**Ducted inspection quadcopter drone**

**Who needs it**
- Building inspectors who must see under floors and above ceilings, where people can't crawl safely.
- We rent the drones out with support. A drone that returns damaged earns nothing.

**What it must do**
- Send full-HD forward video from dark spaces, with at least 500 lm of its own light.
- Hold position without satellite signals.
- Keep control and video at 50 m indoors.
- Fly 18 minutes per battery, hovering on 120 W.
- Hold station in draughts of 3 m/s.

**Limits**
- At most 260 mm wide, 230 mm long and 95 mm high, to pass hatches and floor voids.
- Mass 480 g.

**Knocks and surroundings**
- Touches walls routinely at up to 0.5 m/s and flies on.
- Survives a 30 g landing.
- Dusty, sometimes damp air, up to 35 °C.

**Must fit with**
- Our existing chargers for 14.4 V lithium packs (16.8 V full), through an XT30 plug: body 10.2 x 5.2 mm, contacts 5 mm apart, 30 A.
- Batteries are changed on site, without tools.

**Business**
- 150 a year.
- A premium product: reliability and quick repair come before purchase cost.
- We have a general prototype and small-series workshop for metal, plastics and electronics assembly. Outside suppliers offer composites, moulding, castings, sheet work, machining, printing, circuit boards and standard drone components.

The designer's answer:

**What the voids demand**

1. **Energy.** 120 W for 0.3 h is 36 Wh. Landing with a tenth of the charge left makes that 40 Wh.
2. **Loads.** Three cases size the structure:
   - a wall met at 0.5 m/s
   - a landing at 30 g, in which an assumed 0.30 kg of airframe bears on the battery with 0.30 x 30 x 9.81 = 88 N
   - a rotor's peak thrust of 3.3 N

**Fitting four ducts and a body into 260 x 230 mm**

3. **Propellers of 89 mm.** The rotor axes stand 126 mm apart across the craft and 104 mm along it. Each guard ring is 100 mm outside before its local thickening.
   - 4-inch propellers with the same margin need 112.6 mm rings. Two in line, with the 4 mm gap and 3.7 mm of thickening, come to 232.9 mm, which is too long.
   - 3-inch propellers fit, but ideal hover power rises with 1/diameter, so they cost 17% more.
4. **Battery underneath.** Four 18650 cells give 4 x 3.6 V x 3 Ah = 43.2 Wh. Set two by two, they need a case 41 mm wide. The ducts are only 26 mm apart at the rotor line, so the pack can't lie between them. Four cells side by side would be 73.6 mm wide and block more of the rotors' wash.
5. **Boards at the waist.** The space between the ducts widens there and takes the 38 mm motor controller. Controller, heat spreader, computer and power board share four M3 screws on a 30.5 mm square.

**One plate for stiffness and heat**

6. **Base plate in 6061-T6 aluminium, 6 mm.** It carries the motors, boards, guard and battery, and cools the processor. Carbon laminate would save about 29 g, but conducts heat poorly through its thickness. I chose aluminium for the heat path; the excess mass stays open.
   - The plate is routed, with its bay cut down to a 1.5 mm floor.
   - Three struts reach each motor, and the wash cools all twelve.
   - In a 30 g landing a 14.5 g motor and propeller pull with 4.3 N. One 2 x 6 mm strut carrying it alone sees 4.3 x 47.9 / 12 = 17 MPa at its root.
7. **Heat path.** The processor's 7 W passes through a pad, a bent aluminium spreader and two more pads into the plate. At an estimated 5.2 K/W in flight it runs 36 K above the air from its own heat alone. The lamps' 2.6 W and the motors' losses warm the plate too; what they add is to be measured in flight.
   - On the ground, without the wash, I estimate 9 K/W. Left at 7 W with the lamps off, the processor would run 7 x 9 = 63 K above the air, or 98 °C on a 35 °C day. With 1.3 W of heat from each lamp, the plate would run at least (7 + 2 x 1.3) x (9 - 5.2) = 36 K above the air, 71 °C, where hands change the battery.
   - With the motors stopped, the computer therefore switches off the lamps and slows its processor whenever that is above 55 °C. If five minutes don't bring it back under, the handset tells the pilot to fly on or, with the craft in reach, to shut the computer down. It never shuts down by itself, as nobody could replug the battery in a void. On a 35 °C day the 55 °C limit leaves the processor (55 - 35) / 9 = 2.2 W.

**Keeping walls off the blades**

8. **One printed guard.** Separate rings would need their own fixings and couldn't brace each other. A single PA12 frame ties each pair with a web and a rib. The throat has a radius of 47.6 mm and the blades 44.5 mm, which leaves 3.1 mm.
   - I estimate 9.5 N/mm a ring. Two rings stop 0.549 kg from 0.5 m/s in 0.5 x √(0.549 / 19,000) = 2.7 mm, with 26 N each.
9. **Powder printing for the shells.** At 150 a year, moulds for the guard, canopy and battery shells would be spread over few parts. Printing also forms the ducts, hooks and camera frame without side actions.

**Lift and control**

10. **Direct drive.** The four axes are alike: a 1504 outrunner of 2,950 rpm/V, with no gearbox.

| Each rotor | Needed in hover | Available |
|---|---|---|
| Thrust | 0.549 x 9.81 / 4 = 1.35 N | 3.3 N peak; about 3.0 N with all four at the current limit |
| Torque | about 11 mN·m | 20 rated, 30 mN·m peak |
| Speed | about 18,200 rpm | 28,000 rpm |

   Two 2 x 5 x 2.5 mm ball bearings carry each shaft. I estimate the motor's first swing on its struts at 550 Hz, above the top rotor speed of 467 Hz.
11. **Current limit.** The controller holds the motors to 28.5 A. With 1.4 A for the power board that is 29.9 A, inside the plug's 30 A only on paper: a 1% error in the shunt is already 0.3 A.
12. **Soft-mounted inertial sensors.** The whole plate may flex near the rotors' 303 Hz in hover. The 3 g module therefore stands on four foam pads: 0.06 MPa x 100 mm² / 2 mm = 3 N/mm, or about 160 Hz vertically.

**Seeing in the dark**

13. **Fixed main camera.** A tilting mount would add a motor and a joint at the most exposed point. The lens sits 2 mm behind the nose face. A fisheye camera and four range sensors serve position holding. The nylon canopy lets the radio's antennas stay inside.
14. **Two 300 lm lamps** flank the nose. Each has an aluminium plate leading its heat to the base plate.

**A battery changed by hand**

15. **Rail, latch and separate plug.** Contacts that mate as the pack slides in would share its landing loads. Here the rail and latch hold the pack, and a short lead is plugged in by hand. Two foam pads press the pack onto its hooks with 25 kPa x 400 mm² = 10 N.

**Making**
- Rout, tumble and black-anodise the base plate.
- Powder-print the guard, canopy, lamp housings, plug hood, battery rail and battery shells in PA12.
- Laser-cut the copper cell strips and the aluminium heat parts; bend where needed.
- Have the power, fuse, lamp and range boards made and assembled.
- Buy motors, propellers, cameras, computer, controller, radio, cells, protection board, connectors and fixings.

**Wires**
- Motor leads run in sleeves on the middle struts and pass under the duct walls.
- The battery lead lies in a clip beside the latch.
- A 2 A fuse on the battery socket protects the power board's feed.

**Assembly and service**
1. Screw the rail and motors to the plate.
2. Fit the motor controller and solder the motor and battery-socket leads to it while its pads are open. Stick down the inertial module, then stack the other boards.
3. Fit the lamps to the guard, then screw the guard on from below.
4. Fit the battery socket with its fuse board.
5. Fit the canopy's cameras, sensors and radio. Stand it on its side, plug in its looms, and close it with six screws.
6. Fit the propellers with two screws each, slide in the battery and plug it in.

Propellers come off with the canopy in place. Removing the canopy opens the boards.

**Check against the brief**

| Target | Verdict |
|---|---|
| 260 x 230 x 95 mm | Met: 228.6 x 207.7 x 85 mm |
| 480 g | Missed: about 549 g, of which the battery is 224 g |
| 120 W in hover | Missed: about 140 W |
| 18 minutes | Missed: 43.2 x 0.9 / 140 = 0.28 h, 17 minutes |
| 500 lm | To be tested: 600 lm at the emitters, less the losses in the housings |
| Full-HD video | Met by the camera, 1920 x 1080; sending it is to be tested |
| Position without satellites | Sensors fitted; to be tested |
| 50 m link | To be tested |
| 3 m/s draught | To be tested; thrust is estimated at twice the weight at half charge |
| Wall at 0.5 m/s | Missed for one ring alone: 0.5 x √(0.549 / 9,500) = 3.8 mm, against 3.1 mm of room; two rings leave 0.4 mm by estimate, less the print's tolerance |
| 30 g landing | To be tested; the built airframe of 325 g raises 88 N to 96 N |
| Dust, damp, 35 °C | To be tested |
| Chargers, tool-free change | Met: 4 x 3.6 = 14.4 V, 4 x 4.2 = 16.8 V full; XT30 of 10.2 x 5.2 mm, contacts 5 mm apart; hand latch |
| Reliability, quick repair | Not shown: a motor's leads end under the stacked boards, so changing it means unstacking and soldering. Time this and run a life test before release |
| 150 a year | About three a week, with no moulds to pay off; assembly hours are to be worked out |
| Cost | Not costed |

**Weak spots still open**
- Cooling air enters through the belly and leaves by gills, so dust and damp can enter too. The model has no filter or board coating yet; the boards need a protective coating before the dust and damp tests.
- On a hot day the processor may stay above 55 °C on the ground until the pilot flies on or shuts the computer down. After a shutdown the battery must be replugged to start it. Just after a flight the plate may still be above 55 °C; how warm it is to the hand is to be measured, and if it is too hot, the plate's tail needs a printed cover.
- The plug has only 0.1 A in hand at full power. The controller's 28.5 A limit must come down by its own error.
- A carbon plate alone wouldn't recover the excess mass.

**Changes to make next**

The model that follows has neither of these yet, and both hold up its release.
1. Stiffen each guard ring to 19 N/mm, so that one alone stops the craft in 2.7 mm. It then takes 19 x 2.7 = 51 N, which a push test must show to leave the blades free, and adds mass.
2. Draw up a weight budget that takes 549 - 480 = 69 g off the airframe, plus what the rings add. With 20 W for the power board, hover then needs about 20 + 120 x (480 / 549)^1.5 = 118 W, which gives 20 minutes, both to be measured in flight; if the grams can't be found, would the buyer take a heavier craft and 17 minutes or less?

design.py (build123d, millimetres) builds the pieces and their assembly, and ends with product, the parts list, where each made piece names the folder of its shop programs. Its other words: bodies: what moves as one, the first standing still; joins: how the copies of a body hold; joints: a tree, each at 0 in the pose drawn; cables: drawn only; order: each copy with the way it comes from, and how far; show: about six seconds of the product at work; yearly: how many are made in a year; spec: the ratings, loads, sizes and flows of such a product; drives: what moves each axis; tools: tool points with their payload; balances: it walks, flies, swims or balances. Part 1 of 3:

FILE: design.py
import functools
import math

from build123d import *


# The nose points to -y, the craft's left side to +x.
ROTOR_X, ROTOR_Y = 63, 52
QUARTERS = [(1, -1), (-1, -1), (-1, 1), (1, 1)]  # front left, front right, rear right, rear left
ROTORS = [(sx * ROTOR_X, sy * ROTOR_Y) for sx, sy in QUARTERS]
ROTOR_NAMES = ["front left", "front right", "rear right", "rear left"]
ROTOR_SENSES = [-1, 1, -1, 1]  # 1: anticlockwise from above
ROTOR_ANGLES = [221, 105, 259, 183]

WALL = 1.3  # printed shells
GAP = 0.3  # between printed pieces
M2_CLEAR, M2_HEAD_ROOM, INSERT_D = 2.4, 4.6, 3
UP = (Align.CENTER, Align.CENTER, Align.MIN)
DOWN = (Align.CENTER, Align.CENTER, Align.MAX)

# Base plate. It is also the heat sink, with its twelve struts in the rotors' wash. Held at its screws, a motor on its struts first swings
# at 550 Hz, above the rotors' 300 Hz in hover and 467 Hz at full speed
PLATE_Z, PLATE_T, FLOOR_T = 29, 6, 1.5
PLATE_TOP, FLOOR_Z = PLATE_Z + PLATE_T, PLATE_Z + FLOOR_T
PLATE_DUCT_R, RIM_R = 47.9, 49.5  # the rim runs round each duct between these radii
PLATE_WAIST, PLATE_NOSE, PLATE_TAIL, HORN_X, HORN_Y = 56, -79, 89.5, 28, 85
MOTOR_PAD_D, STRUT_W, LEAD_STRUT_W = 15, (1.4, 2), (2.2, 4.2)  # widths at the motor and at the rim
END_STRUT, END_STRUT_OFFSET, LEAD_STRUT, WAIST_STRUT = -30, 4.8, 22, 78  # angles from the line across the craft, toward the waist
INSIDE_R = 1.7  # inside corners of the routed outline
POCKET_R = 3.5
MOTOR_PCD, MOTOR_CLOCK, SHAFT_HOLE_D = 9, 45, 3
PLATE_HOLE_D, COUNTERBORE_D, COUNTERBORE_DEEP = 2.2, 4.2, 2
STACK_PITCH, STACK_HOLE_D = 30.5, 3.2  # the 30.5 mm M3 square of flight electronics
STACK = [(sx * STACK_PITCH / 2, sy * STACK_PITCH / 2) for sx, sy in QUARTERS]
CATCH_Y, CATCH_SLOT = 86, (9, 9)  # the battery's barb rises into this slot and catches on its rear edge
RAIL_SCREWS = [(0, -55), (0, -16), (0, 38)]
BELLY_VENT = (48, 22)  # air enters on both sides of the battery rail, under the motor controller
FLOOR_WINDOWS = {-68: (17, 14), 24.5: (22, 17), 58.5: (21, 30)}  # lighten the floor
PEG_X, PEG_D, PEG_HOLE_D = 41.5, 2.2, 2.6  # locate the guard frame

# Guard frame. Its rings stand 3.1 off the blade tips and are 9.5 N/mm stiff or more: a wall met at 0.5 m/s pushes two of them in by 2.7
# under 26 N each, and the blades stay free. One ring alone, against a post, does so up to 0.4 m/s
RING_R, THROAT_R, DUCT_R, LIP_R = 50, 47.6, 47.9, 48.7
FRONT_SWELL, REAR_SWELL = (1, 1.4), (1.3, 2.3)
RING_TOP, THROAT_Z, RING_BOTTOM = 58, 51.5, 49
SKIRT_WAY = 20  # the deep part of each duct is centred on this angle
SKIRT = [(-12, RING_BOTTOM), (6, 47.5), (17, 42.5), (26, 37), (27, PLATE_TOP)]  # its lower edge: distance that way from the rotor, height
BROW = [(-36, RING_BOTTOM), (-17, 47), (2, 43.5), (14, 39.5), (21, PLATE_TOP)]  # the front rings deepen toward the lamps
RELIEF_R, RELIEF_ARC, RELIEF_Z = 49.2, (-14, 58), (36.5, 55)  # the duct wall is thinned where it faces the bay
WEB_R, WEB_T, RIB_X, RIB_T, CROTCH_R = 29, 2.2, 69, 3, 1.3
NOTCH_W, NOTCH_H = 9, 4.2  # the motor leads pass under the duct wall
WAIST_SCREW_X, END_SCREW_X, END_SCREW_Y = 46.5, 19, 81
COLUMNS = [(s * WAIST_SCREW_X, 0) for s in (1, -1)] + [(sx * END_SCREW_X, sy * END_SCREW_Y) for sx, sy in QUARTERS]
COLUMN_D, WAIST_END, TAIL_Y, LAMP_PAD_Y = 7, 50.5, 89, -96
TAIL_CORNERS = [(25, 79), (22, 85), (12, TAIL_Y)]
TAIL_WALL_Y, TAIL_WALL_T, TIE_Y = 85, 1.5, -66  # the wall that carries the battery socket, and a tie behind the camera
LAMP_AIR_WAY, LAMP_AIR_W, LAMP_AIR_DEEP, LAMP_AIR_Z = -44, 9, 9, (39, 52.5)
NOSE_WINDOW, WINDOW_EDGE = [(16, -93.8), (34, -93.8), (20.5, -84)], 0.7
LAMP_LEAD_WAY = 4.8  # passes a lamp's plug

# Canopy
FLANGE_Z, FLANGE_R, CROWN_Z = 61, 50.3, 85
# The camera's cage hangs on two walls of 1.5 x 17: they bear 2 MPa at 30 g and 15 MPa under 20 N on the chin, and it first nods at over 500 Hz
NOSE_Y, NOSE_HALF, NOSE_BACK, CHIN_Z = -97, 13.3, -80, 24
CHIN = [(10.2, CHIN_Z), (11, 28), (NOSE_HALF, 32)]
RECESS_HALF, RECESS_Z = 11.8, (36, 59.5)
FLANK_STATIONS = (3, 7, 13, 26, 39, 52, 67, 80, 99)  # distance from the waist
FLANK = {  # height: half widths at those stations; the last two for the nose, then for the tail
    57: ((51, 42.6, 33.6, 21.8, 16, 14.3, 16.6), (19, 17), (21, 16)),
    64: ((44, 36.8, 28.8, 18.4, 13.2, 11.5, 12.6), (14, 12.2), (13.2, 10)),
    72: ((38.5, 32.3, 25, 15.3, 10.3, 8.6, 8.5), (9.3, 8.6), (8, 7.3)),
    79: ((35, 29.5, 22.6, 13.4, 8.5, 6.8, 6.8), (8.2, 8.2), (6.8, 7)),
    86: ((33, 27.5, 21, 12.3, 7.6, 6, 6.2), (7.8, 8), (6.4, 6.9)),
}
CROWN_HALF, CROWN_END, ROOF_FOOT = 21, 26.5, 42.5
BROW_Y, BROW_Z, VALLEY_Y, VALLEY_Z, TAIL_Z = 36.5, 84.3, 68, 76, 74.5
EYE_TILT, EYE_Y, EYE_Z, EYE_HOLE_D = 40, -82, 74, 11  # the tracking camera's place on the sloping nose
RAIL_IN, RAILS = 6.5, [(-60, 75), (-62, 77.5), (-79, 79.3), (-90.3, 68.3), (-87.8, 65.5)]  # two ribs guard its lens
POD_HALF, POD_X, POD_Z, POD_RIDGE_Z, POD_LEAN = 7.5, 37.4, 79.5, 83.5, 7
CREASE_R, POD_BLEND_R, POD_COVE_R, CHIN_R, CROWN_R, NOSE_R, TAIL_R, RAIL_R = 1.5, 2, 2.8, 0.6, 3, 2.5, 1.8, 0.8
SCREW_SEAT_Z = 59.3  # the canopy's screws sit in spot faces
# Gills behind the pods open over the rear rotors, whose suction draws air in at the belly and past the boards and the radio
GILL_WAYS, GILL, GILL_Z = (42, 46, 50), (9, 2.4), 68

# Cameras, range sensors and radio
CAMERA_W, CAMERA_L, CAMERA_Y, CAMERA_Z = 19, 18, -94.5, 46.5  # the 19 mm "micro" camera width, M2 holes in its sides
CAMERA_SCREW_Y, CAMERA_SCREW_DZ, CAMERA_SEAT_X = -86, 4, 11.5
EYE_DEPTH, EYE_SCREW_Y, PILOT_SMALL, PILOT_LARGE = 9, 7.5, 1.25, 1.7
RANGE_W, RANGE_FROM, RANGE_TO, RANGE_T = 11, -2.7, 11.3, 1
RANGE_SCREW_X, RANGE_EYE, RANGE_WINDOW, RANGE_STAND, RANGE_PLUG_Y = 2.75, 7.2, (7.5, 4), 0.8, 6.4
RANGE_NUT_D, RANGE_NUT_H, RANGE_HOLE_D = 4.35, 2, 3  # M2 nuts are soldered to the boards
POD_SCREW_Z, TAIL_SCREW_Z, CHIN_SCREW_Y = 66.2, 61.4, -83.8
RADIO_Z, RADIO_SCREW_Y, ANTENNA_Y = 78, 14, 51

# Lamps
LAMP_X, LAMP_Z, LAMP_W, LAMP_H, LAMP_T = 24.6, 47, 22, 21.5, 3.8
LAMP_SCREW_X, LAMP_SEAT, LAMP_WINDOW_D, LAMP_DISH_D, LAMP_BEVEL = 9.3, 3.2, 5.2, 7.6, 2.4
LED_W, LAMP_PILOT_DEEP = 5, 5.4
LAMP_SHIM_T, LAMP_GAP, LAMP_VENT = 1.5, 1, (13.6, 11)  # a thermal pad, the gap it is squeezed into, and the hole behind the heat plate
LAMP_BOARD, LAMP_BOARD_T, LAMP_PAD_X, LAMP_PAD_DY = (14, 17), 1, -5, 1.2
SHEET_T, LAMP_FOOT_W, LAMP_FOOT_END = 1, 17.2, -78  # the heat plate's foot is clamped to the base plate by a frame screw

# The stack of boards, drawn tight on plain spacers: motor controller, heat spreader, computer with its processor down, power board
PCB_T, COMPUTER_T, SPREADER_T = 1.6, 1.2, 1.5
SPACER_D, SHORT_SPACER, LONG_SPACER, M3_FLATS, M3_NUT_H = 6, 3, 5, 5.5, 2.4
CONTROLLER_W, CONTROLLER_Z = 38, FLOOR_Z + SHORT_SPACER
PHASE_PADS, PHASE_PAD_Y, BATTERY_PAD = (6, 8.5, 11), 17, (2.5, 15)
SPREADER_Z = CONTROLLER_Z + PCB_T + LONG_SPACER
COMPUTER, COMPUTER_Z, PROCESSOR_H = (36, 70), SPREADER_Z + SPREADER_T + SHORT_SPACER, 2.5
SOCKET_H, SOCKETS = 2.9, {"camera": (-4.2, -31.5), "inertial": (4.2, -31.5), "eye": (-10, -25), "radio": (0, -25), "down": (10, -25),
                          "rear": (0, 31.5), "right": (-10, 25), "power": (0, 25), "left": (10, 25)}
# The spreader's two wings step down to the base plate, and stand on thermal pads that take up the stack's tolerance
WING_W, WING_X, WING_END, WING_CORNER, BEND_R, EAR_W = 20, 25, 35.5, 2, 1.5, 7
CHIP_PAD, WING_PAD, WING_GAP = (20, 20, 0.75), (7, 20, 1.5), 1  # the pads before they are squeezed by a third
POWER_W, POWER_Z = 36, COMPUTER_Z + COMPUTER_T + LONG_SPACER
POWER_PLUGS = {"in": (14, 0), "out": (0, 14), "left lamp": (5, -14), "right lamp": (-5, -14)}
CAPACITOR_Y, CAPACITOR_D, CAPACITOR_L, CAPACITOR_PITCH = -28.5, 8, 12, 3.5
# The inertial sensors alone are soft-mounted, on a foam pad under each corner. The 3 g module sways at 83 Hz, twists at 100, bounces at 170 and
# rocks at 200: over the rate loop's 20 Hz, where it reads within 4%, and under the rotors' 300 Hz. A sideways g tips it 0.1 degrees
INERTIAL_Y, INERTIAL_W, INERTIAL_H, DAMPER = -44, 12, 4, (5, 5, 2)
DAMPERS = [(sx * (INERTIAL_W - DAMPER[0]) / 2, INERTIAL_Y + sy * (INERTIAL_W - DAMPER[1]) / 2) for sx, sy in QUARTERS]
INERTIAL_Z = FLOOR_Z + DAMPER[2]
SLEEVE_FROM, SLEEVE_TO, SLEEVE_W, SLEEVE_H = 10.5, 49, 5.2, 3

# Battery: four 18650 cells in series, two by two, in a case that slides on a rail under the plate
PACK_Y = 6  # the cells are set aft, to balance the cameras and lamps
FOOT_H, FEET = 2.2, [(sx * 14.5, PACK_Y + sy * 58) for sx, sy in QUARTERS]
PACK = [(10, -77.5), (20.5, -66), (20.5, PACK_Y + 66), (9, PACK_Y + 81)]  # half its outline; its nose reaches to the chin
PACK_WALL, CELL_D, CELL_L, BUTTON_H, CELL_X = 1.2, 18.4, 65, 1.2, 9.4
STRIP_T, STRIP_W, STRIP_LAND, STRIP_R = 0.2, 7, 4, 0.2  # copper strips, each 0.2 W at full power; they reach STRIP_LAND past a cell's axis
LUG_REACH, LUG_WAY = 10.6, 42  # where two cells meet end to end each has a lug, whose tip stands out in the case's upper corner
TAB_RISE, TAB_FLAG = 4.4, 5.5  # the end tabs are bent aft, through the protection board
CELL_Z = FOOT_H + PACK_WALL + CELL_D / 2
CELL_END = CELL_L + STRIP_T
CELL_BAY, CELL_STOP = 18.7, 66.3  # IEC 60086 allows an 18650 cell 18.6 by 65.2
LID_Z = FOOT_H + PACK_WALL + CELL_BAY
LID_TOP = LID_Z + PACK_WALL
CRADLES, CRADLE_T, CRADLE_H = (-55, -12, 12, 55), 2, 5.6
PACK_VENTS, PACK_VENT = (-42, 0, 42), (1.5, 20)  # pairs of slots in the floor let out the gas of a failing cell
PACK_SCREWS, PACK_BOSS_Z = [(s * x, y) for x, y in ((5, PACK[0][1] + 5.5), (9, PACK[-1][1] - 7)) for s in (1, -1)], 14
GUARD_BOARD, GUARD_BOARD_Y = (30, 1, 16), PACK_Y + 68.5  # the cells' protection board
BOARD_TOP, FORK_X, FORK_L = FOOT_H + PACK_WALL + GUARD_BOARD[2], 3.5, 2
# Two foam pads press the pack down on its hooks with 10 N; in a landing they yield by RAIL_PLAY, and the rail bears on the lid
RAIL_Y, RAIL_NECK, RAIL_FLANGE, RAIL_LIP, RAIL_PLAY = (-60, 50), 7.5, 10, 2.2, 0.6
RAIL_Z = LID_TOP + RAIL_PLAY
LEAD_IN, LEAD_IN_SIDE, LEAD_IN_DROP, LEAD_IN_RISE, HOOK_FLARE = 8, 2, 1.2, 0.9, 0.8  # the rail's end and the hooks' mouth catch a pack 3 aside or 2 low
HOOK_Y, HOOK_T = (-58, 42), 1.6
FOAM, FOAM_SEAT, FOAM_Y = (10, 20, 1.5), 0.4, (-36, 24)
# The pack's own lead is plugged by hand into a socket in the tail, so that no load passes through the contacts
XT30_W, XT30_H, XT30_PITCH, XT30_Z, XT30_MOUTH, XT30_SCREW_X, XT30_EAR_T = 10.2, 5.2, 5, 46, 1, 8.5, 3.5  # XT30 plug and panel socket
XT30_L, XT30_PIN_END, PLUG_L, PLUG_CUP_END = 12, 16, 6.5, 9  # from the socket's mouth: its back and its solder cups, the plug's back and its cups
FUSE_BOARD, FUSE_BOARD_CENTRE, FUSE_BOARD_T, FUSE_HOLE_D, FEED_PLUG_X = (18, 14), (4, -1), 1.2, 2.3, 8.3
# The lead lies flat across the tail, in a clip beside the latch. It and the plug's hood stay 7 inside the rear rings, which a wall pushes in by 2.7
LEAD_D, LEAD_Z, LEAD_BEND_R, LEAD_ASIDE, LEAD_SLANT = 2.3, 8.5, 7, 13, 45  # 18 AWG, silicone
LEAD_Y = PACK[-1][1] + LEAD_BEND_R
CLIP_H, CLIP_WALL, CLIP_MOUTH = 3.5, 1.2, 1.7
HOOD_FROM, HOOD_PLAY, HOOD_LEDGE, HOOD_RIBS = 1.5, 0.2, 0.7, (3, 5.5, 8)
# Behind the pack's wall three pairs of ribs, drawn shut by the rear screws, squeeze each core by 22%: they hold a pull of about 40 N
GRIP_W, GRIP_SQUEEZE, GRIP_SPINE, GRIP_RIBS = 10, 0.5, 1.6, (2.2, 4.4, 6.6)
# The latch lets go under 3 N after 3 mm at its tab; the lid's edge stops it at a strain of 1%, with the barb 1.1 clear of the plate
LATCH_ROOT, LATCH_END, LATCH_W, LATCH_T, LATCH_TIP_T, LATCH_TOP = 58, 97, 11, 2.6, 1.5, PLATE_Z - 1
BARB, BARB_W, BARB_L, CATCH_PLAY, FENCE_T, FENCE_GAP = 1.5, 5.2, 6, 0.6, 2.4, 0.6

# Propeller, 3.5 inch, five blades, T-mount: bore 1.5, two M2 holes 5 apart
HUB_D, HUB_H, PROP_SCREW_X, BLADES, BLADE_CLOCK = 13, 6.5, 2.5, 5, -15
BLADE = [  # radius; angle and height of the leading edge, of the trailing edge; thickness
    (5.5, 44, 5.4, -16, 1, 1.5), (12, 42, 6.8, -5, 1, 1.3), (18, 40, 7.8, -2, 0.8, 1.2), (26, 30.5, 7.5, -2, 1, 1.1),
    (35, 18.5, 6.5, -3.5, 1.6, 0.9), (44.5, 7.4, 4.6, -7.4, 2.3, 0.7)]

# Motor: outrunner 1504, nine teeth, twelve magnets
MOTOR_D, MOTOR_H, BASE_D, BASE_T, TUBE_D = 19.5, 11.5, 15, 2.3, 6.2
STATOR_D, STATOR_Z, STATOR_H, TEETH, MAGNETS, AIR_GAP, MAGNET_T = 15, 3.9, 4, 9, 12, 0.25, 1.2
BELL_Z, CAP_Z, SHAFT_D, PILOT_D = 2.8, 9, 2, 1.5
BEARING_D, BEARING_W, BEARING_Z = 5, 2.5, (0.8, 5.8)  # MR52ZZ


def polar(radius, angle, centre=(0, 0)):
    return centre[0] + radius * math.cos(math.radians(angle)), centre[1] + radius * math.sin(math.radians(angle))


def both_sides(half):
    """A closed outline, symmetric about its first coordinate's zero, from one half of it."""
    return [*half, *[(-a, b) for a, b in reversed(half) if a]]


def toward(quarter, angle):
    """The heading of a strut in that quarter of the craft."""
    sx, sy = quarter
    return math.degrees(math.atan2(-sy * math.sin(math.radians(angle)), -sx * math.cos(math.radians(angle))))


def corners(sketch, inside):
    """The sharp inside or outside corners of a sketch."""
    face, found = sketch.face(), []
    for v in face.vertices():
        share = sum(face.is_inside((*polar(0.05, a + 3, (v.X, v.Y)), v.Z)) for a in range(0, 360, 15))
        if share >= 14 if inside else share <= 10:
            found.append(v)
    return found


# ---------------------------------------------------------------- airframe


def plate_outline():
    """The body between the four ducts, and three tapered struts out to each motor pad."""
    with BuildSketch() as plan:
        Polygon(*both_sides([(NOSE_HALF + 1, PLATE_NOSE), (NOSE_HALF + 1, -HORN_Y), (HORN_X, -HORN_Y), (HORN_X, -ROTOR_Y), (PLATE_WAIST, -ROTOR_Y / 2),
                             (PLATE_WAIST, ROTOR_Y / 2), (HORN_X, ROTOR_Y), (HORN_X, HORN_Y - 2), (22, HORN_Y), (12, PLATE_TAIL)]), align=None)
        with Locations(*ROTORS):
            Circle(PLATE_DUCT_R, mode=Mode.SUBTRACT)
            Circle(MOTOR_PAD_D / 2)
        for (sx, sy), centre in zip(QUARTERS, ROTORS):
            for angle, (tip, root), offset in ((END_STRUT, STRUT_W, END_STRUT_OFFSET), (LEAD_STRUT, LEAD_STRUT_W, 0), (WAIST_STRUT, STRUT_W, 0)):
                with Locations(Location(centre, toward((sx, sy), angle) - 90) * Pos(sx * sy * offset, 0)):
                    Polygon(*both_sides([(tip / 2, 0), (root / 2, RIM_R)]), align=None)
        fillet(corners(plan, inside=True), INSIDE_R)
    return plan.sketch


def plate_pocket():
    """The electronics bay, open toward the nose."""
    with BuildSketch() as plan:
        Polygon(*both_sides([(11.5, PLATE_NOSE - 8), (11.5, -78), (30, -62), (PEG_X - 3, -20), (PEG_X - 3, 20), (30, 66), (14, 78), (11, CATCH_Y + GAP)]), align=None)
        with Locations(*ROTORS):
            Circle(RIM_R, mode=Mode.SUBTRACT)
        fillet(corners(plan, inside=False), POCKET_R)
    return plan.sketch


def plate_slots():
    """Openings through the bay's floor."""
    with BuildSketch() as plan:
        RectangleRounded(*BELLY_VENT, POCKET_R)
        for y, size in FLOOR_WINDOWS.items():
            with Locations((0, y)):
                RectangleRounded(*size, POCKET_R)
        with Locations((0, CATCH_Y - CATCH_SLOT[1] / 2)):
            RectangleRounded(*CATCH_SLOT, INSIDE_R)
    return plan.sketch


LEAD_WAYS = [toward(q, LEAD_STRUT) for q in QUARTERS]
MOTOR_SCREWS = [polar(MOTOR_PCD / 2, way + MOTOR_CLOCK + 90 * k, centre) for centre, way in zip(ROTORS, LEAD_WAYS) for k in range(4)]
MOTORS = [Location((x, y, PLATE_TOP), way) for (x, y), way in zip(ROTORS, LEAD_WAYS)]
PEGS = [(PEG_X, 0), (-PEG_X, 0)]


def make_base_plate():
    with BuildPart() as plate:
        extrude(plate_outline(), PLATE_T)
        extrude(Pos(0, 0, FLOOR_T) * plate_pocket(), PLATE_T, dir=(0, 0, 1), mode=Mode.SUBTRACT)
        extrude(plate_slots(), PLATE_T, mode=Mode.SUBTRACT)
        with Locations(*MOTOR_SCREWS, *COLUMNS, *RAIL_SCREWS):
            Hole(PLATE_HOLE_D / 2)
        with Locations(*STACK):
            Hole(STACK_HOLE_D / 2)
        with Locations(*MOTOR_SCREWS, *COLUMNS):
            Cylinder(COUNTERBORE_D / 2, COUNTERBORE_DEEP, align=UP, mode=Mode.SUBTRACT)
        with Locations(*ROTORS):
            Hole(SHAFT_HOLE_D / 2)
        with Locations(*PEGS):
            Hole(PEG_HOLE_D / 2)
    return plate.part


def guard_ring(front):
    """The duct round a right-hand front rotor or, turned end for end, a rear one: a bell mouth, deep beside the body and slim outboard."""
    outboard, endward = FRONT_SWELL if front else REAR_SWELL
    with BuildPart() as ring:
        with BuildSketch(Plane.XY.offset(PLATE_TOP)):
            SlotCenterPoint((-outboard / 2, -endward / 2), (0, 0), 2 * RING_R)
        extrude(amount=RING_TOP - PLATE_TOP)
        chamfer(ring.edges().group_by(Axis.Z)[-1], 0.5)
        with BuildSketch(Plane.XZ):
            with BuildLine():
                Spline((DUCT_R, RING_BOTTOM - 4), (THROAT_R, THROAT_Z), (LIP_R, RING_TOP), tangents=((0, 1), (0.6, 0.8)))
                Polyline((LIP_R, RING_TOP), (0, RING_TOP), (0, PLATE_TOP), (DUCT_R, PLATE_TOP), (DUCT_R, RING_BOTTOM - 4))
            make_face()
        revolve(axis=Axis.Z, mode=Mode.SUBTRACT)
        with BuildSketch(Plane.XZ.rotated((0, 0, RELIEF_ARC[0]))):
            Polygon((RELIEF_R, RELIEF_Z[0]), (RING_R + 1, RELIEF_Z[0] - 1), (RING_R + 1, RELIEF_Z[1] + 1), (RELIEF_R, RELIEF_Z[1]), align=None)
        revolve(axis=Axis.Z, revolution_arc=RELIEF_ARC[1] - RELIEF_ARC[0], mode=Mode.SUBTRACT)
        under = under_edge(SKIRT).rotate(Axis.Z, SKIRT_WAY)
        if front:
            under -= Pos(-60, -60, 0) * Box(120, 50, 60, align=Align.MIN, mode=Mode.PRIVATE) - under_edge(BROW)
        add(under, mode=Mode.SUBTRACT)
        with Locations(Rot(0, 0, LEAD_STRUT) * Pos(RING_R, 0, PLATE_TOP)):
            Box(10, NOTCH_W, 2 * NOTCH_H, mode=Mode.SUBTRACT)
    return ring.part


def under_edge(edge):
    """All that lies below a duct's rising lower edge."""
    with BuildPart() as room:
        with BuildSketch(Plane.XZ):
            with BuildLine():
                smooth = [p for p in edge if p[1] > PLATE_TOP or edge is BROW]
                Spline(*smooth, tangents=((1, 0), (0.8, -0.6)))
                Polyline(smooth[-1], (edge[-1][0] + 0.5, PLATE_TOP - 2), (-55, PLATE_TOP - 2), (-55, RING_BOTTOM), edge[0])
            make_face()
        extrude(amount=55, both=True)
    return room.part


LAMP_SEATS = [Pos(s * LAMP_X, LAMP_PAD_Y, LAMP_Z) * Rot(90, 0, 0) for s in (1, -1)]
LAMPS = [seat * Rot(0, 0, turn) for seat, turn in zip(LAMP_SEATS, (0, 180))]  # the leads of both leave inboard
LOWER_INSERTS = [(x, y, PLATE_TOP + SHEET_T * (y < 0)) for x, y in COLUMNS]  # the front columns stand on the lamps' heat plates
POWER_INLET = Pos(0, TAIL_WALL_Y, XT30_Z)


def ring_ties():
    """The curved web and the rib that tie a pair of rings, with rounded crotches."""
    web_x = ROTOR_X + math.sqrt((RING_R - GAP + WEB_R) ** 2 - ROTOR_Y ** 2)
    with BuildSketch() as opening:
        with Locations((RIB_X + RIB_T / 2, 0)):
            Rectangle(web_x - WEB_R - RIB_X + 7, ROTOR_Y, align=(Align.MIN, Align.CENTER))
        with Locations((RIB_X - RIB_T / 2, 0)):
            Rectangle(RIB_X - WAIST_END, ROTOR_Y, align=(Align.MAX, Align.CENTER))
        with Locations((web_x, 0)):
            Circle(WEB_R + WEB_T, mode=Mode.SUBTRACT)
        with Locations(*ROTORS):
            Circle(RING_R - GAP, mode=Mode.SUBTRACT)
        fillet(opening.vertices(), CROTCH_R)
    with BuildSketch() as plan:
        with Locations((ROTOR_X, 0)):
            Rectangle(web_x - WEB_R + 7 - ROTOR_X, ROTOR_Y, align=(Align.MIN, Align.CENTER))
        add(opening.sketch, mode=Mode.SUBTRACT)
        with Locations((web_x, 0)):
            Circle(WEB_R, mode=Mode.SUBTRACT)
        with Locations(*ROTORS):
            Circle(RING_R - 0.9, mode=Mode.SUBTRACT)
    return plan.sketch.faces().sort_by(SortBy.AREA)[-2:]


def nose_block():
    """Joins the left front ring to the nose, and carries its lamp."""
    with BuildPart() as block:
        with BuildSketch(Plane.XY.offset(PLATE_TOP)):
            Polygon((NOSE_HALF + GAP, LAMP_PAD_Y), (41, LAMP_PAD_Y), (25, -72), (17, -72), (NOSE_HALF + GAP, -78), align=None)
            with BuildSketch(mode=Mode.SUBTRACT) as window:
                Polygon(*NOSE_WINDOW, align=None)
                fillet(window.vertices(), 1.4)
            with Locations(ROTORS[0]):
                Circle(RING_R - 0.8, mode=Mode.SUBTRACT)
        extrude(amount=RING_TOP - PLATE_TOP)
        fillet(block.faces().sort_by(Axis.Z)[-1].inner_wires()[0].edges(), WINDOW_EDGE)
        with Locations((NOSE_HALF, LAMP_PAD_Y + LAMP_PILOT_DEEP + 0.8, LAMP_Z)):  # the lamp's leads leave the window, and run aft in a channel
            Box(2 * LAMP_LEAD_WAY, LAMP_LEAD_WAY, LAMP_LEAD_WAY, align=(Align.MIN, Align.MIN, Align.CENTER), mode=Mode.SUBTRACT)
            Box(LAMP_LEAD_WAY - 1, 25, LAMP_LEAD_WAY, align=(Align.MIN, Align.MIN, Align.CENTER), mode=Mode.SUBTRACT)
    return block.part


def make_guard_frame():
    front, rear, ties, block = guard_ring(True), guard_ring(False).mirror(Plane.XZ), ring_ties(), nose_block()
    with BuildPart() as frame:
        add(Pos(-ROTOR_X, -ROTOR_Y) * front)
        add(Pos(-ROTOR_X, ROTOR_Y) * rear)
        mirror(about=Plane.YZ)
        add([block, block.mirror(Plane.YZ)])
        with BuildSketch(Plane.XY.offset(RING_BOTTOM + 0.2)):
            add(ties)
            mirror(about=Plane.YZ)
        extrude(amount=RING_TOP - RING_BOTTOM - 0.8)
        # waist blocks and tail wall, with their screw columns
        with BuildSketch(Plane.XY.offset(PLATE_TOP)):
            Polygon(*both_sides([(25, END_SCREW_Y - 5), *TAIL_CORNERS[:2], (15, TAIL_Y - 1.2), (13, TAIL_WALL_Y)]), align=None)
            Polygon(*both_sides([(17, END_SCREW_Y - 6), (15, TAIL_WALL_Y - TAIL_WALL_T)]), align=None, mode=Mode.SUBTRACT)
            with GridLocations(WAIST_END + WAIST_SCREW_X, 1, 2, 1):
                Rectangle(WAIST_END - WAIST_SCREW_X, 20)
            with Locations(*[(x, y) for x, y in COLUMNS if y >= 0]):
                Circle(COLUMN_D / 2)
            with Locations(*ROTORS):
                Circle(RING_R - 0.8, mode=Mode.SUBTRACT)
        extrude(amount=RING_TOP - PLATE_TOP)
        with Locations(POWER_INLET):  # the battery socket's mouth and its two screws
            Box(XT30_W + 2 * GAP, 3 * TAIL_WALL_T, XT30_H + 2 * GAP, mode=Mode.SUBTRACT)
            with GridLocations(2 * XT30_SCREW_X, 1, 2, 1):
                Cylinder(M2_CLEAR / 2, 3 * TAIL_WALL_T, rotation=(90, 0, 0), mode=Mode.SUBTRACT)
        for s in (1, -1):  # the ducts are open behind the lamps, and cool them
            with BuildSketch(Plane(Location((s * ROTOR_X, -ROTOR_Y, sum(LAMP_AIR_Z) / 2), toward((s, -1), LAMP_AIR_WAY)) * Rot(0, 90, 0)).offset(THROAT_R - 2.5)):
                RectangleRounded(LAMP_AIR_Z[1] - LAMP_AIR_Z[0], LAMP_AIR_W, 2)
            extrude(amount=LAMP_AIR_DEEP, mode=Mode.SUBTRACT)
        # sills that carry the locating pegs, and the tie
        with BuildSketch(Plane.XY.offset(PLATE_TOP)):
            with Locations(*[(s * (PEG_X + 2), 0) for s in (1, -1)]):
                Rectangle(8, 20)
            with Locations((0, TIE_Y)):
                Rectangle(40, 3)
            with Locations(*ROTORS):
                Circle(RING_R - 1.2, mode=Mode.SUBTRACT)
        extrude(amount=2.5)
        with Locations(*[(x, y, PLATE_TOP) for x, y in PEGS]):
            Cylinder(PEG_D / 2, 2, align=DOWN)
        chamfer(frame.edges().group_by(Axis.Z)[0], 0.4)
        for places, way in (([(x, y, RING_TOP) for x, y in COLUMNS], DOWN), (LOWER_INSERTS, UP)):
            with Locations(*places):
                Cylinder(INSERT_D / 2, 5.5, align=way, mode=Mode.SUBTRACT)
        # behind each lamp: pilot holes, a seat for its heat plate that runs on under the column, and a hole for air and leads
        for place in LAMP_SEATS:
            with Locations(place * Pos(LAMP_SCREW_X, 0), place * Pos(-LAMP_SCREW_X, 0)):
                Cylinder(PILOT_SMALL / 2, LAMP_PILOT_DEEP, align=DOWN, mode=Mode.SUBTRACT)
            with BuildSketch(Plane.YZ.offset(place.position.X)):
                top, back, under = LAMP_Z + LAMP_BOARD[1] / 2 + GAP, LAMP_PAD_Y + SHEET_T, PLATE_TOP + SHEET_T
                Polygon((LAMP_PAD_Y, top), (LAMP_PAD_Y, PLATE_TOP), (back + SHEET_T, PLATE_TOP), (back + SHEET_T, under), (back, under + SHEET_T), (back, top), align=None)
            extrude(amount=LAMP_BOARD[0] / 2 + GAP, both=True, mode=Mode.SUBTRACT)
            with Locations((place.position.X, LAMP_PAD_Y, PLATE_TOP)):
                Box(LAMP_FOOT_W + 2 * GAP, LAMP_FOOT_END - LAMP_PAD_Y + GAP, SHEET_T, align=(Align.CENTER, Align.MIN, Align.MIN), mode=Mode.SUBTRACT)
            with Locations(place):
                Box(*LAMP_VENT, 3, align=DOWN, mode=Mode.SUBTRACT)
    return frame.part


def flank_room(tail, inset):
    """The air beside one quarter of the canopy; with an inset, it reaches to the inside of the wall."""
    with BuildPart() as air:
        for z, (widths, nose_end, tail_end) in FLANK.items():
            line = list(zip(widths + (tail_end if tail else nose_end), FLANK_STATIONS))
            if inset:
                ways = [math.atan2(b[0] - a[0], b[1] - a[1]) for a, b in zip([line[0], *line], [*line[1:], line[-1]])]
                line = [(x - inset * math.cos(w), y + inset * math.sin(w)) for (x, y), w in zip(line, ways)]
            with BuildSketch(Plane.XY.offset(z - inset / 2)):
                with BuildLine():
                    Spline(*line)
                    Polyline(line[-1], (70, line[-1][1]), (70, line[0][1]), line[0])
                make_face()
        loft()
    return air.part if tail else air.part.mirror(Plane.XZ)


def nose_slope(y):
    return EYE_Z + (y - EYE_Y) * math.tan(math.radians(EYE_TILT))


def hump(inset):
    """The canopy above its flange: the side view, the front view and the four hollow flanks."""
    foot = RING_TOP - inset / 2
    airs = [flank_room(tail, 1.15 * inset) for tail in (False, True)]
    with BuildPart() as body:
        with BuildSketch(Plane.YZ) as side:
            Polygon((NOSE_Y, 50), (TAIL_Y, 50), (TAIL_Y, TAIL_Z), (VALLEY_Y, VALLEY_Z), (BROW_Y, BROW_Z), (CROWN_END, CROWN_Z), (-CROWN_END, CROWN_Z), (-BROW_Y, BROW_Z),
                    (-VALLEY_Y, VALLEY_Z), (EYE_Y + 5.5, nose_slope(EYE_Y + 5.5)), (NOSE_Y, nose_slope(NOSE_Y)), align=None)
            if inset:
                offset(amount=-inset, kind=Kind.INTERSECTION)
            else:
                for corner, radius in (((NOSE_Y, nose_slope(NOSE_Y)), NOSE_R), ((EYE_Y + 5.5, nose_slope(EYE_Y + 5.5)), NOSE_R), ((TAIL_Y, TAIL_Z), TAIL_R)):
                    fillet(side.sketch_local.vertices().sort_by_distance(corner)[0], radius)
        extrude(amount=50, both=True)
        with BuildSketch(Plane.XZ):
            Polygon(*both_sides([(ROOF_FOOT - 1.3 * inset, foot), (CROWN_HALF - 1.3 * inset - 0.9, CROWN_Z + 1)]), align=None)
        extrude(amount=110, both=True, mode=Mode.INTERSECT)
        for air in airs:
            add([air, air.mirror(Plane.YZ)], mode=Mode.SUBTRACT)
    return body.part


def pod_face(z):
    return POD_X + (POD_Z - z) * math.tan(math.radians(POD_LEAN))


def pods(inset):
    """The wedge on each flank."""
    foot = FLANGE_Z - 1 - inset
    with BuildPart() as wedge:
        with BuildSketch(Plane.XZ):
            Polygon(*both_sides([(pod_face(foot) - inset, foot), (pod_face(POD_Z - inset) - inset, POD_Z - inset), (0, POD_RIDGE_Z - inset)]), align=None)
        extrude(amount=POD_HALF - inset, both=True)
        if not inset:
            fillet([e for e in wedge.edges() if e.center().Z > FLANGE_Z and abs(e.center().X) > 1], 1.2)
    return wedge.part


def pod_coves():
    """Each pod's face sweeps out into the ear below it."""
    with BuildPart() as cove:
        with BuildSketch(Plane.XZ) as section:
            Polygon(*both_sides([(WAIST_SCREW_X, RING_TOP + 1), (WAIST_SCREW_X, FLANGE_Z), (pod_face(FLANGE_Z), FLANGE_Z), (pod_face(POD_SCREW_Z), POD_SCREW_Z)]), align=None)
            fillet([section.vertices().sort_by_distance((s * pod_face(FLANGE_Z), FLANGE_Z))[0] for s in (1, -1)], POD_COVE_R)
        extrude(amount=POD_HALF - WALL, both=True)
        with Locations(*ROTORS):
            Cylinder(FLANGE_R + 1.1, CROWN_Z, align=UP, mode=Mode.SUBTRACT)
    return cove.part


# Places on the canopy's outer face, z pointing out of it
EYE = Pos(0, EYE_Y, EYE_Z) * Rot(EYE_TILT, 0, 0)
RANGES = [*(Rot(0, 0, turn) * Pos(0, -pod_face(POD_SCREW_Z), POD_SCREW_Z) * Rot(90 - POD_LEAN, 0, 0) for turn in (90, -90)),  # left, right
          Pos(0, TAIL_Y, TAIL_SCREW_Z) * Rot(0, 0, 180) * Rot(90, 0, 0), Pos(0, CHIN_SCREW_Y, CHIN_Z) * Rot(180, 0, 0)]  # rear, down
RANGE_SCREWS = [place * Pos(s * RANGE_SCREW_X, 0) for place in RANGES for s in (1, -1)]
CAMERA_SCREWS = [Pos(s * CAMERA_SEAT_X, CAMERA_SCREW_Y, CAMERA_Z + k * CAMERA_SCREW_DZ) * Rot(0, 90 * s, 0) for s in (1, -1) for k in (1, -1)]
SPINE_SLOPE = math.atan2(BROW_Z - VALLEY_Z, VALLEY_Y - BROW_Y)
ANTENNAS = [Rot(0, 0, turn) * Pos(0, -ANTENNA_Y, BROW_Z - (ANTENNA_Y - BROW_Y) * math.tan(SPINE_SLOPE)) * Rot(math.degrees(SPINE_SLOPE), 0, 0) * Pos(0, 0, -WALL) for turn in (0, 180)]


def canopy_room():
    """The hollow inside the canopy, less the bosses that stand in it."""
    inside, pod_rooms = hump(WALL), pods(WALL)
    with BuildPart() as room:
        add(inside)
        extrude(room.faces().sort_by(Axis.Z)[0], 3)
        add(pod_rooms)
        for s in (1, -1):  # the camera cage's walls run up whole into solid haunches, which lie on the guard frame and reach the front screws
            with Locations((s * (RECESS_HALF + END_SCREW_X / 2), NOSE_Y, RECESS_Z[0])):
                Box(END_SCREW_X, NOSE_BACK - NOSE_Y, CROWN_Z - RECESS_Z[0], align=(Align.CENTER, Align.MIN, Align.MIN), mode=Mode.SUBTRACT)
        with Locations((0, NOSE_Y - 1, RECESS_Z[0])):
            Box(2 * RECESS_HALF, NOSE_BACK - NOSE_Y + 2, RECESS_Z[1] - RECESS_Z[0], align=(Align.CENTER, Align.MIN, Align.MIN))
        with BuildSketch(Plane.XZ.offset(-NOSE_Y - WALL)):
            Polygon(*both_sides([(CHIN[0][0] - 1.5, CHIN_Z + WALL), (CHIN[1][0] - 1.5, CHIN[1][1] + 0.5), (RECESS_HALF, CHIN[2][1] + 0.5), (RECESS_HALF, RECESS_Z[0] - WALL)]), align=None)
        extrude(amount=NOSE_Y - NOSE_BACK)
        with Locations((0, CAMERA_Y + 1.5, RECESS_Z[0] - WALL - 1)):
            Box(2 * RECESS_HALF, NOSE_BACK - NOSE_Y, 3, align=(Align.CENTER, Align.MIN, Align.MIN))
        for s in (1, -1):  # cheeks that the camera is screwed to; the thin walls behind them spring to its width
            with Locations((s * (CAMERA_W / 2 + 2.5), CAMERA_SCREW_Y, CAMERA_Z)):
                Box(5, 7, 15, mode=Mode.SUBTRACT)
        with Locations(*[(x, y, RING_TOP - 5) for x, y in COLUMNS]):
            Cylinder(COLUMN_D / 2, 8, align=UP, mode=Mode.SUBTRACT)
        with Locations(EYE * Pos(0, EYE_SCREW_Y, -EYE_DEPTH), EYE * Pos(0, -EYE_SCREW_Y, -EYE_DEPTH)):
            Cylinder(2.2, EYE_DEPTH, align=UP, mode=Mode.SUBTRACT)
        with Locations((0, RADIO_SCREW_Y, RADIO_Z), (0, -RADIO_SCREW_Y, RADIO_Z)):
            Cylinder(2.5, CROWN_Z - RADIO_Z, align=UP, mode=Mode.SUBTRACT)
        with Locations(*[place * Pos(0, 0, -WALL - RANGE_STAND) for place in RANGES]):
            Box(RANGE_W + 3 * GAP, 5, WALL + RANGE_STAND, align=UP, mode=Mode.SUBTRACT)  # a seat for each range board
            with GridLocations(RANGE_W + 2 * GAP + WALL, 1, 2, 1), Locations((0, 0, -RANGE_T)):
                Box(WALL, 5, WALL + RANGE_STAND + RANGE_T, align=UP, mode=Mode.SUBTRACT)  # and cheeks that locate it
    return room.part


def canopy_flange():
    """The flat rim that lies on the guard frame between the ducts, with an ear for each screw."""
    with BuildPart() as flange:
        with BuildSketch(Plane.XY.offset(RING_TOP)) as plan:
            Polygon(*both_sides([(17, NOSE_Y + GAP), (17, -87), (22.5, -84.5), (25, -76), (WAIST_END, -20), (WAIST_END, 20), (26, 76), *TAIL_CORNERS[1:]]), align=None)
            with Locations(*ROTORS):
                Circle(FLANGE_R, mode=Mode.SUBTRACT)
            fillet(corners(plan, inside=False), 2)
        extrude(amount=FLANGE_Z - RING_TOP)
        fillet([e for e in flange.edges().group_by(Axis.Z)[-1] if e.center().Y < TAIL_Y], 1)
    return flange.part


def make_canopy():
    shell, flange, wedges, coves, room = hump(0), canopy_flange(), pods(0), pod_coves(), canopy_room()
    airs = flank_room(False, 0.1)
    with BuildPart() as rails:
        with BuildSketch(Plane.YZ.offset(RAIL_IN)) as profile:
            Polygon(*RAILS, align=None)
            fillet(profile.vertices().sort_by(Axis.Y)[-1], 3)
            fillet(profile.vertices().sort_by(Axis.X)[0], 1.2)
        extrude(amount=2, dir=(1, 0, 0))
        fillet(rails.edges().filter_by(Axis.X, reverse=True).filter_by(lambda e: e.center().Z > nose_slope(e.center().Y) - 1), RAIL_R)
        add(airs, mode=Mode.SUBTRACT)
        mirror(about=Plane.YZ)
    with BuildPart() as canopy:
        add(shell)
        fillet(canopy.edges().filter_by(Axis.Y).group_by(Axis.Z)[-1], CROWN_R)
        fillet([e for e in canopy.edges() if e.bounding_box().max.Z > FLANGE_Z + 1 and e.geom_type != GeomType.LINE], CREASE_R)
        rounded = canopy.part
        add(wedges)
        fillet([e for e in new_edges(rounded, wedges, combined=canopy.part) if e.bounding_box().max.Z > POD_SCREW_Z], POD_BLEND_R)
        add([flange, rails.part])
        add(coves)
        # the frame round the main camera, and the chin under it
        with BuildSketch(Plane.XZ.offset(-NOSE_Y)) as front:
            Polygon(*both_sides([*CHIN, (NOSE_HALF, RING_TOP + 1)]), align=None)
            fillet(front.vertices().filter_by_position(Axis.Y, 0, RECESS_Z[0]), 2)
        chin = extrude(amount=NOSE_Y - NOSE_BACK, mode=Mode.PRIVATE)
        add(chin.fillet(CHIN_R, [e for e in chin.edges().group_by(Axis.Y)[0] if e.center().Z < RING_TOP]))
        with Locations(EYE * Pos(0, 0, -2)):
            Cone(EYE_HOLE_D / 2 + 1.8, EYE_HOLE_D / 2 + 0.9, 2, align=UP)
        add(room, mode=Mode.SUBTRACT)
        with BuildSketch(Plane.YZ):  # the sill under the camera is bevelled
            Polygon((NOSE_Y - 1, RECESS_Z[0] - 2), (NOSE_Y + 1.2, RECESS_Z[0] + 0.2), (NOSE_Y - 1, RECESS_Z[0] + 0.2), align=None)
        extrude(amount=RECESS_HALF, both=True, mode=Mode.SUBTRACT)
        # lips that drop between the ducts
        with BuildSketch(Plane.XY.offset(RING_TOP + 2.5)):
            with Locations(*ROTORS):
                Circle(FLANGE_R + 2.1)
            with Locations(*ROTORS):
                Circle(FLANGE_R + 0.1, mode=Mode.SUBTRACT)
            with GridLocations(1, 2 * ROTOR_Y, 1, 2):
                Rectangle(40, 14, mode=Mode.INTERSECT)
        extrude(amount=-4.5)
        with Locations(*[(x, y, SCREW_SEAT_Z) for x, y in COLUMNS]):
            Cylinder(M2_CLEAR / 2, 3, align=DOWN, mode=Mode.SUBTRACT)
            Cylinder(M2_HEAD_ROOM / 2 - 0.1, 4, align=UP, mode=Mode.SUBTRACT)
        with Locations(EYE):
            Cylinder(EYE_HOLE_D / 2, 2 * EYE_DEPTH + 1, mode=Mode.SUBTRACT)
        with Locations(EYE * Pos(0, EYE_SCREW_Y, -EYE_DEPTH), EYE * Pos(0, -EYE_SCREW_Y, -EYE_DEPTH)):
            Cylinder(PILOT_SMALL / 2, 5.8, align=UP, mode=Mode.SUBTRACT)
        with Locations((0, RADIO_SCREW_Y, RADIO_Z), (0, -RADIO_SCREW_Y, RADIO_Z)):
            Cylinder(PILOT_LARGE / 2, 6, align=UP, mode=Mode.SUBTRACT)
        with Locations(*CAMERA_SCREWS):
            Cylinder(M2_CLEAR / 2, 3, align=DOWN, mode=Mode.SUBTRACT)
            Cylinder(M2_HEAD_ROOM / 2, 3, align=UP, mode=Mode.SUBTRACT)
        with Locations(*RANGE_SCREWS):
            CounterSinkHole(1.1, 2.3, 3, counter_sink_angle=90)
        with Locations(*[place * Pos(0, RANGE_EYE, 1) for place in RANGES]):
            Box(*RANGE_WINDOW, WALL + 1.5, align=DOWN, mode=Mode.SUBTRACT)
        with BuildSketch(*[Plane(Location((s * ROTOR_X, ROTOR_Y, GILL_Z), toward((s, 1), way)) * Rot(0, 90, 0)).offset(RING_R) for s in (1, -1) for way in GILL_WAYS]):
            SlotOverall(*GILL)
        extrude(amount=7, mode=Mode.SUBTRACT)
    return canopy.part


# ---------------------------------------------------------------- lamps and boards


def make_lamp_housing():
    with BuildPart() as housing:
        with BuildSketch() as outline:
            Rectangle(LAMP_W, LAMP_H)
            chamfer(outline.vertices(), 2.6)
        extrude(amount=LAMP_T)
        chamfer(housing.edges().group_by(Axis.Z)[-1], LAMP_BEVEL)
        fillet(housing.edges().group_by(Axis.Z)[-1], 1.5)
        with Locations((LAMP_SCREW_X, 0), (-LAMP_SCREW_X, 0)):
            Cylinder(1.7, LAMP_SEAT, align=UP)
            Hole(0.9)
        with Locations((LAMP_SCREW_X, 0, LAMP_SEAT), (-LAMP_SCREW_X, 0, LAMP_SEAT)):
            Cylinder(1.8, LAMP_T, align=UP, mode=Mode.SUBTRACT)
        with BuildSketch():  # pocket for the board and its thermal pad
            RectangleRounded(LAMP_BOARD[0] + 2 * GAP, LAMP_BOARD[1] + 2 * GAP, 2 + GAP)
        extrude(amount=LAMP_GAP + LAMP_BOARD_T, mode=Mode.SUBTRACT)
        with Locations((LAMP_PAD_X, 0)):  # room for the solder joints
            Box(2.8, 5.4, LAMP_GAP + LAMP_BOARD_T + 1, align=UP, mode=Mode.SUBTRACT)
        Box(LED_W + 2 * GAP, LED_W + 2 * GAP, LAMP_GAP + LAMP_BOARD_T + 0.9, align=UP, mode=Mode.SUBTRACT)
        with Locations((0, 0, LAMP_T)):
            CounterSinkHole(LAMP_WINDOW_D / 2, LAMP_DISH_D / 2, counter_sink_angle=140)
    return housing.part


def make_lamp_board():
    with BuildPart() as board:
        with BuildSketch():
            RectangleRounded(*LAMP_BOARD, 2)
        extrude(amount=LAMP_BOARD_T)
    return board.part


def heat_plate_leg(drop):
    """What lies behind a lamp's board, notched on both sides for the leads, down to that far below the lamp's axis."""
    with BuildSketch() as plan:
        RectangleRounded(*LAMP_BOARD, 2)
        Rectangle(LAMP_BOARD[0], drop, align=(Align.CENTER, Align.MAX))
        with GridLocations(LAMP_BOARD[0], 1, 2, 1):
            RectangleRounded(7.4, 6, 1, mode=Mode.SUBTRACT)
    return plan.sketch


def heat_plate_foot():
    """From the end of the bend toward -y, with a screw hole for either side of the craft."""
    bend = LAMP_PAD_Y + 2 * SHEET_T
    with BuildSketch() as plan:
        Polygon(*both_sides([(LAMP_FOOT_W / 2, bend - LAMP_FOOT_END), (LAMP_FOOT_W / 2, -5), (LAMP_BOARD[0] / 2, -2), (LAMP_BOARD[0] / 2, 0)]), align=None)
        fillet(plan.vertices().group_by(Axis.Y)[0], 2.5)
        with Locations((0, bend + END_SCREW_Y)), GridLocations(2 * (LAMP_X - END_SCREW_X), 1, 2, 1):
            Circle(M2_CLEAR / 2 + 0.1, mode=Mode.SUBTRACT)
    return plan.sketch


LAMP_DROP = LAMP_Z - PLATE_TOP - 2 * SHEET_T  # from a lamp's axis to the bend of its heat plate

def make_lamp_heat_plate():
    """Leads an LED's 1.3 W into the base plate at 11 K/W."""
    with BuildPart() as plate:
        extrude(heat_plate_leg(LAMP_DROP), SHEET_T)
        with BuildSketch(Plane.YZ):
            with Locations((-LAMP_DROP, -SHEET_T)):
                Circle(2 * SHEET_T)
                Circle(SHEET_T, mode=Mode.SUBTRACT)
                Rectangle(2 * SHEET_T, 2 * SHEET_T, align=(Align.MAX, Align.MIN), mode=Mode.INTERSECT)
        extrude(amount=LAMP_BOARD[0] / 2, both=True)
        extrude(Pos(0, -LAMP_DROP - SHEET_T, -SHEET_T) * Rot(90, 0, 0) * heat_plate_foot(), SHEET_T, dir=(0, -1, 0))
    return plate.part


def make_lamp_shim():
    """Takes up the prints' tolerance, and insulates the board from its heat plate."""
    with BuildPart() as pad:
        extrude(heat_plate_leg(LAMP_BOARD[1] / 4), LAMP_SHIM_T)
    return pad.part


def make_lamp_emitter():
    """A 5050 white power LED."""
    with BuildPart() as led:
        Box(LED_W, LED_W, 0.7, align=UP)
        with Locations((0, 0, 0.4)):
            Sphere(2.25, arc_size1=0, align=UP)
    return led.part


def make_range_board():
    with BuildPart() as board:
        with BuildSketch():
            with Locations((0, (RANGE_FROM + RANGE_TO) / 2)):
                RectangleRounded(RANGE_W, RANGE_TO - RANGE_FROM, 1)
            with GridLocations(2 * RANGE_SCREW_X, 1, 2, 1):
                Circle(RANGE_HOLE_D / 2, mode=Mode.SUBTRACT)
        extrude(amount=RANGE_T)
    return board.part


def make_sensor_nut():
    """A surface-mount nut; its spigot stands in the board's hole."""
    with BuildPart() as body:
        Cylinder(RANGE_NUT_D / 2, RANGE_NUT_H, align=DOWN)
        Cylinder(RANGE_HOLE_D / 2 - 0.1, RANGE_T - 0.2, align=UP)
        Hole(1)
    return body.part


def make_power_board():
    with BuildPart() as board:
        with BuildSketch():
            RectangleRounded(POWER_W, POWER_W, 2.75)
            with Locations(*STACK):
                Circle(STACK_HOLE_D / 2, mode=Mode.SUBTRACT)
        extrude(amount=PCB_T)
    return board.part


def spreader_blank(reach):
    """The strip under the processor with its four ears, and the wings laid flat out to that reach."""
    with BuildSketch() as plan:
        Rectangle(2 * reach, WING_W)
        with GridLocations(STACK_PITCH, 1, 2, 1):
            SlotCenterToCenter(STACK_PITCH, EAR_W, rotation=90)
        fillet(corners(plan, inside=True), 2)
        with Locations(*STACK):
            Circle(STACK_HOLE_D / 2 + 0.1, mode=Mode.SUBTRACT)
    return plan.sketch


WING_DROP = SPREADER_Z - FLOOR_Z - WING_GAP


def make_heat_spreader():
    """Leads the processor's 7 W into the base plate: with its pads, 5.2 K/W to the air in flight and 9 K/W on the ground."""
    outer, instep = WING_X + SPREADER_T, SPREADER_T - WING_DROP
    with BuildPart() as spreader:
        with BuildSketch(Plane.XZ) as section:
            Polygon((0, 0), (WING_X, 0), (WING_X, -WING_DROP), (WING_END, -WING_DROP), (WING_END, instep), (outer, instep), (outer, SPREADER_T), (0, SPREADER_T), align=None)
            for radius, bends in ((BEND_R, [(WING_X, 0), (outer, instep)]), (BEND_R + SPREADER_T, [(outer, SPREADER_T), (WING_X, -WING_DROP)])):
                fillet([section.vertices().sort_by_distance(bend)[0] for bend in bends], radius)
        extrude(amount=WING_W / 2, both=True)
        fillet(spreader.edges().filter_by(Axis.Z).group_by(Axis.X)[-1], WING_CORNER)
        mirror(about=Plane.YZ)
        extrude(spreader_blank(WING_X - BEND_R - 1), SPREADER_T)
    return spreader.part


def make_motor_controller():
    with BuildPart() as board:
        with BuildSketch():
            RectangleRounded(CONTROLLER_W, CONTROLLER_W, 3)
            with Locations(*STACK):
                Circle(STACK_HOLE_D / 2, mode=Mode.SUBTRACT)
        extrude(amount=PCB_T)
        with Locations((0, 0, PCB_T)):
            with GridLocations(4, 12, 6, 2), GridLocations(1, 3.8, 1, 2):
                Box(3.3, 3.3, 0.9, align=UP)  # 24 transistors
            with GridLocations(2.6, 1, 8, 1):
                Box(1.6, 3.2, 1.5, align=UP)  # ceramic capacitors
            with Locations(*[(sx * x, sy * PHASE_PAD_Y) for sx, sy in QUARTERS for x in PHASE_PADS]):
                Box(1.9, 3, 0.3, align=UP)
            with Locations(*[(s * BATTERY_PAD[0], BATTERY_PAD[1]) for s in (1, -1)]):
                Box(3.6, 4.6, 0.3, align=UP)
            with Locations((0, BATTERY_PAD[1] - 4.2)):
                Box(6.3, 2, 0.7, align=UP)  # current shunt
            with Locations(*[(s * CAPACITOR_PITCH / 2, -PHASE_PAD_Y) for s in (1, -1)]):
                Box(2.4, 2.4, 0.3, align=UP)
            with Locations((2.5 - CONTROLLER_W / 2, 0)):
                Box(4.2, 10, SOCKET_H, align=UP)  # signal socket
        with GridLocations(14, 14, 2, 2):
            Box(5, 5, 0.9, align=DOWN)  # a controller for each channel
    return board.part


def make_computer():
    with BuildPart() as board:
        with BuildSketch() as outline:
            Rectangle(*COMPUTER)
            chamfer(outline.vertices(), 8)
            with Locations(*STACK):
                Circle(STACK_HOLE_D / 2, mode=Mode.SUBTRACT)
        extrude(amount=COMPUTER_T)
        with Locations((0, 0, COMPUTER_T)):
            Box(20, 26, 1.4, align=UP)  # storage and power chips
            with Locations(*SOCKETS.values()):
                Box(7.5, 3.6, SOCKET_H, align=UP)
            with Locations((2.5 - COMPUTER[0] / 2, 0)):
                Box(4.2, 10, SOCKET_H, align=UP)  # to the motor controller
            with GridLocations(9, 35, 2, 2):
                Box(4, 4, 1, align=UP)  # flight controller, barometer
        Box(22, 22, PROCESSOR_H, align=DOWN)  # processor and memory under their can
    return board.part


def make_inertial_module():
    with BuildPart() as module:
        with BuildSketch():
            RectangleRounded(INERTIAL_W, INERTIAL_W, 1)
        extrude(amount=INERTIAL_H)
        chamfer(module.edges().group_by(Axis.Z)[-1], 0.4)
    return module.part


def soft_pad(size):
    with BuildPart() as pad:
        Box(*size, align=UP)
    return pad.part


def make_fuse_board():
    """Soldered onto the battery socket's two pins, flat against its back: the power board's feed is fused where it branches off."""
    with BuildPart() as board:
        with BuildSketch():
            with Locations(FUSE_BOARD_CENTRE):
                RectangleRounded(*FUSE_BOARD, 1.5)
            with GridLocations(XT30_PITCH, 1, 2, 1):
                Circle(FUSE_HOLE_D / 2, mode=Mode.SUBTRACT)
        extrude(amount=FUSE_BOARD_T)
    return board.part


def make_capacitor():
    with BuildPart() as can:
        Cylinder(CAPACITOR_D / 2, CAPACITOR_L)
        fillet(can.edges().filter_by(GeomType.CIRCLE), 0.5)
    return can.part


def make_radio():
    with BuildPart() as radio:
        with BuildSketch():
            RectangleRounded(24, 2 * RADIO_SCREW_Y + 6, 2)
            with GridLocations(1, 2 * RADIO_SCREW_Y, 1, 2):
                Circle(M2_CLEAR / 2, mode=Mode.SUBTRACT)
        extrude(amount=-1)
        Box(20, 20, 3.5, align=DOWN)  # shield
        with Locations((-7.5, -13)):
            Box(6, 3.6, 1 + SOCKET_H, align=DOWN)
        with Locations((7.5, 13), (7.5, -13)):
            Cylinder(1, 2.6, align=DOWN)  # antenna sockets
    return radio.part


def make_antenna():
    with BuildPart() as strip:
        Box(7, 24, 0.4, align=DOWN)
        with Locations((0, 9)):
            Box(2.5, 3, 1.5, align=DOWN)  # feed point
    return strip.part


def make_camera_body():
    """Looks along z, with its front at z = 0."""
    with BuildPart() as body:
        with BuildSketch():
            RectangleRounded(CAMERA_W, CAMERA_W, 1.5)
        extrude(amount=-CAMERA_L)
        chamfer(body.edges().group_by(Axis.Z)[-1], 0.4)
        with BuildSketch():  # a square bezel and a round one stand on its face
            RectangleRounded(CAMERA_W - 1.8, CAMERA_W - 1.8, 0.8)
            Circle(8.1, mode=Mode.SUBTRACT)
        extrude(amount=-0.7, mode=Mode.SUBTRACT)
        Cone(7, 7.5, 0.5, align=DOWN, mode=Mode.SUBTRACT)
        Cylinder(7, 4, align=DOWN, mode=Mode.SUBTRACT)
        with Locations(*[Pos(s * CAMERA_W / 2, k * CAMERA_SCREW_DZ, CAMERA_Y - CAMERA_SCREW_Y) * Rot(0, 90 * s, 0) for s in (1, -1) for k in (1, -1)]):
            Cylinder(1, 4, align=DOWN, mode=Mode.SUBTRACT)
    return body.part


def lens(radius, depth, rim, crown, pupil):
    """A front element in its ring: flat from rim outward, domed inside it, with the pupil in its middle."""
    with BuildPart() as glass:
        with BuildSketch(Plane.XZ):
            with BuildLine():
                Polyline((pupil + 0.2, crown), (pupil, crown - 0.2), (0, crown - 0.2), (0, -depth), (radius, -depth), (radius, 0), (rim + 0.5, 0), (rim, -0.4))
                TangentArc((pupil + 0.2, crown), (rim, -0.4), tangent=(1, -0.1))
            make_face()
        revolve(axis=Axis.Z)
    return glass.part


def make_camera_lens():
    return lens(7, 3.6, 5.4, 0.9, 2)


def make_eye_body():
    with BuildPart() as body:
        with BuildSketch(Plane.XY.offset(-EYE_DEPTH)):
            RectangleRounded(9, 2 * EYE_SCREW_Y + 4.4, 2)
            with GridLocations(1, 2 * EYE_SCREW_Y, 1, 2):
                Circle(0.9, mode=Mode.SUBTRACT)
        extrude(amount=-1)
        with Locations((0, 0, -EYE_DEPTH)):
            Cylinder(4.2, EYE_DEPTH - 2, align=UP)
            Box(6, 4, 2.5, align=DOWN)  # socket
        Cylinder(EYE_HOLE_D / 2 - GAP, 3.5, align=DOWN)
        Cylinder(4.8, 1.9, align=DOWN, mode=Mode.SUBTRACT)
    return body.part


def make_eye_lens():
    return lens(4.8, 1.9, 3.7, 0.2, 0.8)


# ---------------------------------------------------------------- battery


def pack_outline(inset=0):
    with BuildSketch() as plan:
        Polygon(*both_sides(PACK), align=None)
        fillet(plan.vertices(), 3)
        if inset:
            offset(amount=-inset)
    return plan.sketch


def cradles(width, z):
    """Ribs across the pack from that height up, hollowed to the cells."""
    with BuildPart() as ribs:
        with Locations(*[(0, PACK_Y + y, z) for y in CRADLES]):
            Box(width, CRADLE_T, CRADLE_H, align=UP)
        with Locations((CELL_X, PACK_Y, CELL_Z), (-CELL_X, PACK_Y, CELL_Z)):
            Cylinder(CELL_BAY / 2, 140, rotation=(90, 0, 0), mode=Mode.SUBTRACT)
    return ribs.part


LEAD_GRIP = Pos(0, PACK[-1][1] - PACK_WALL / 2, LEAD_Z)
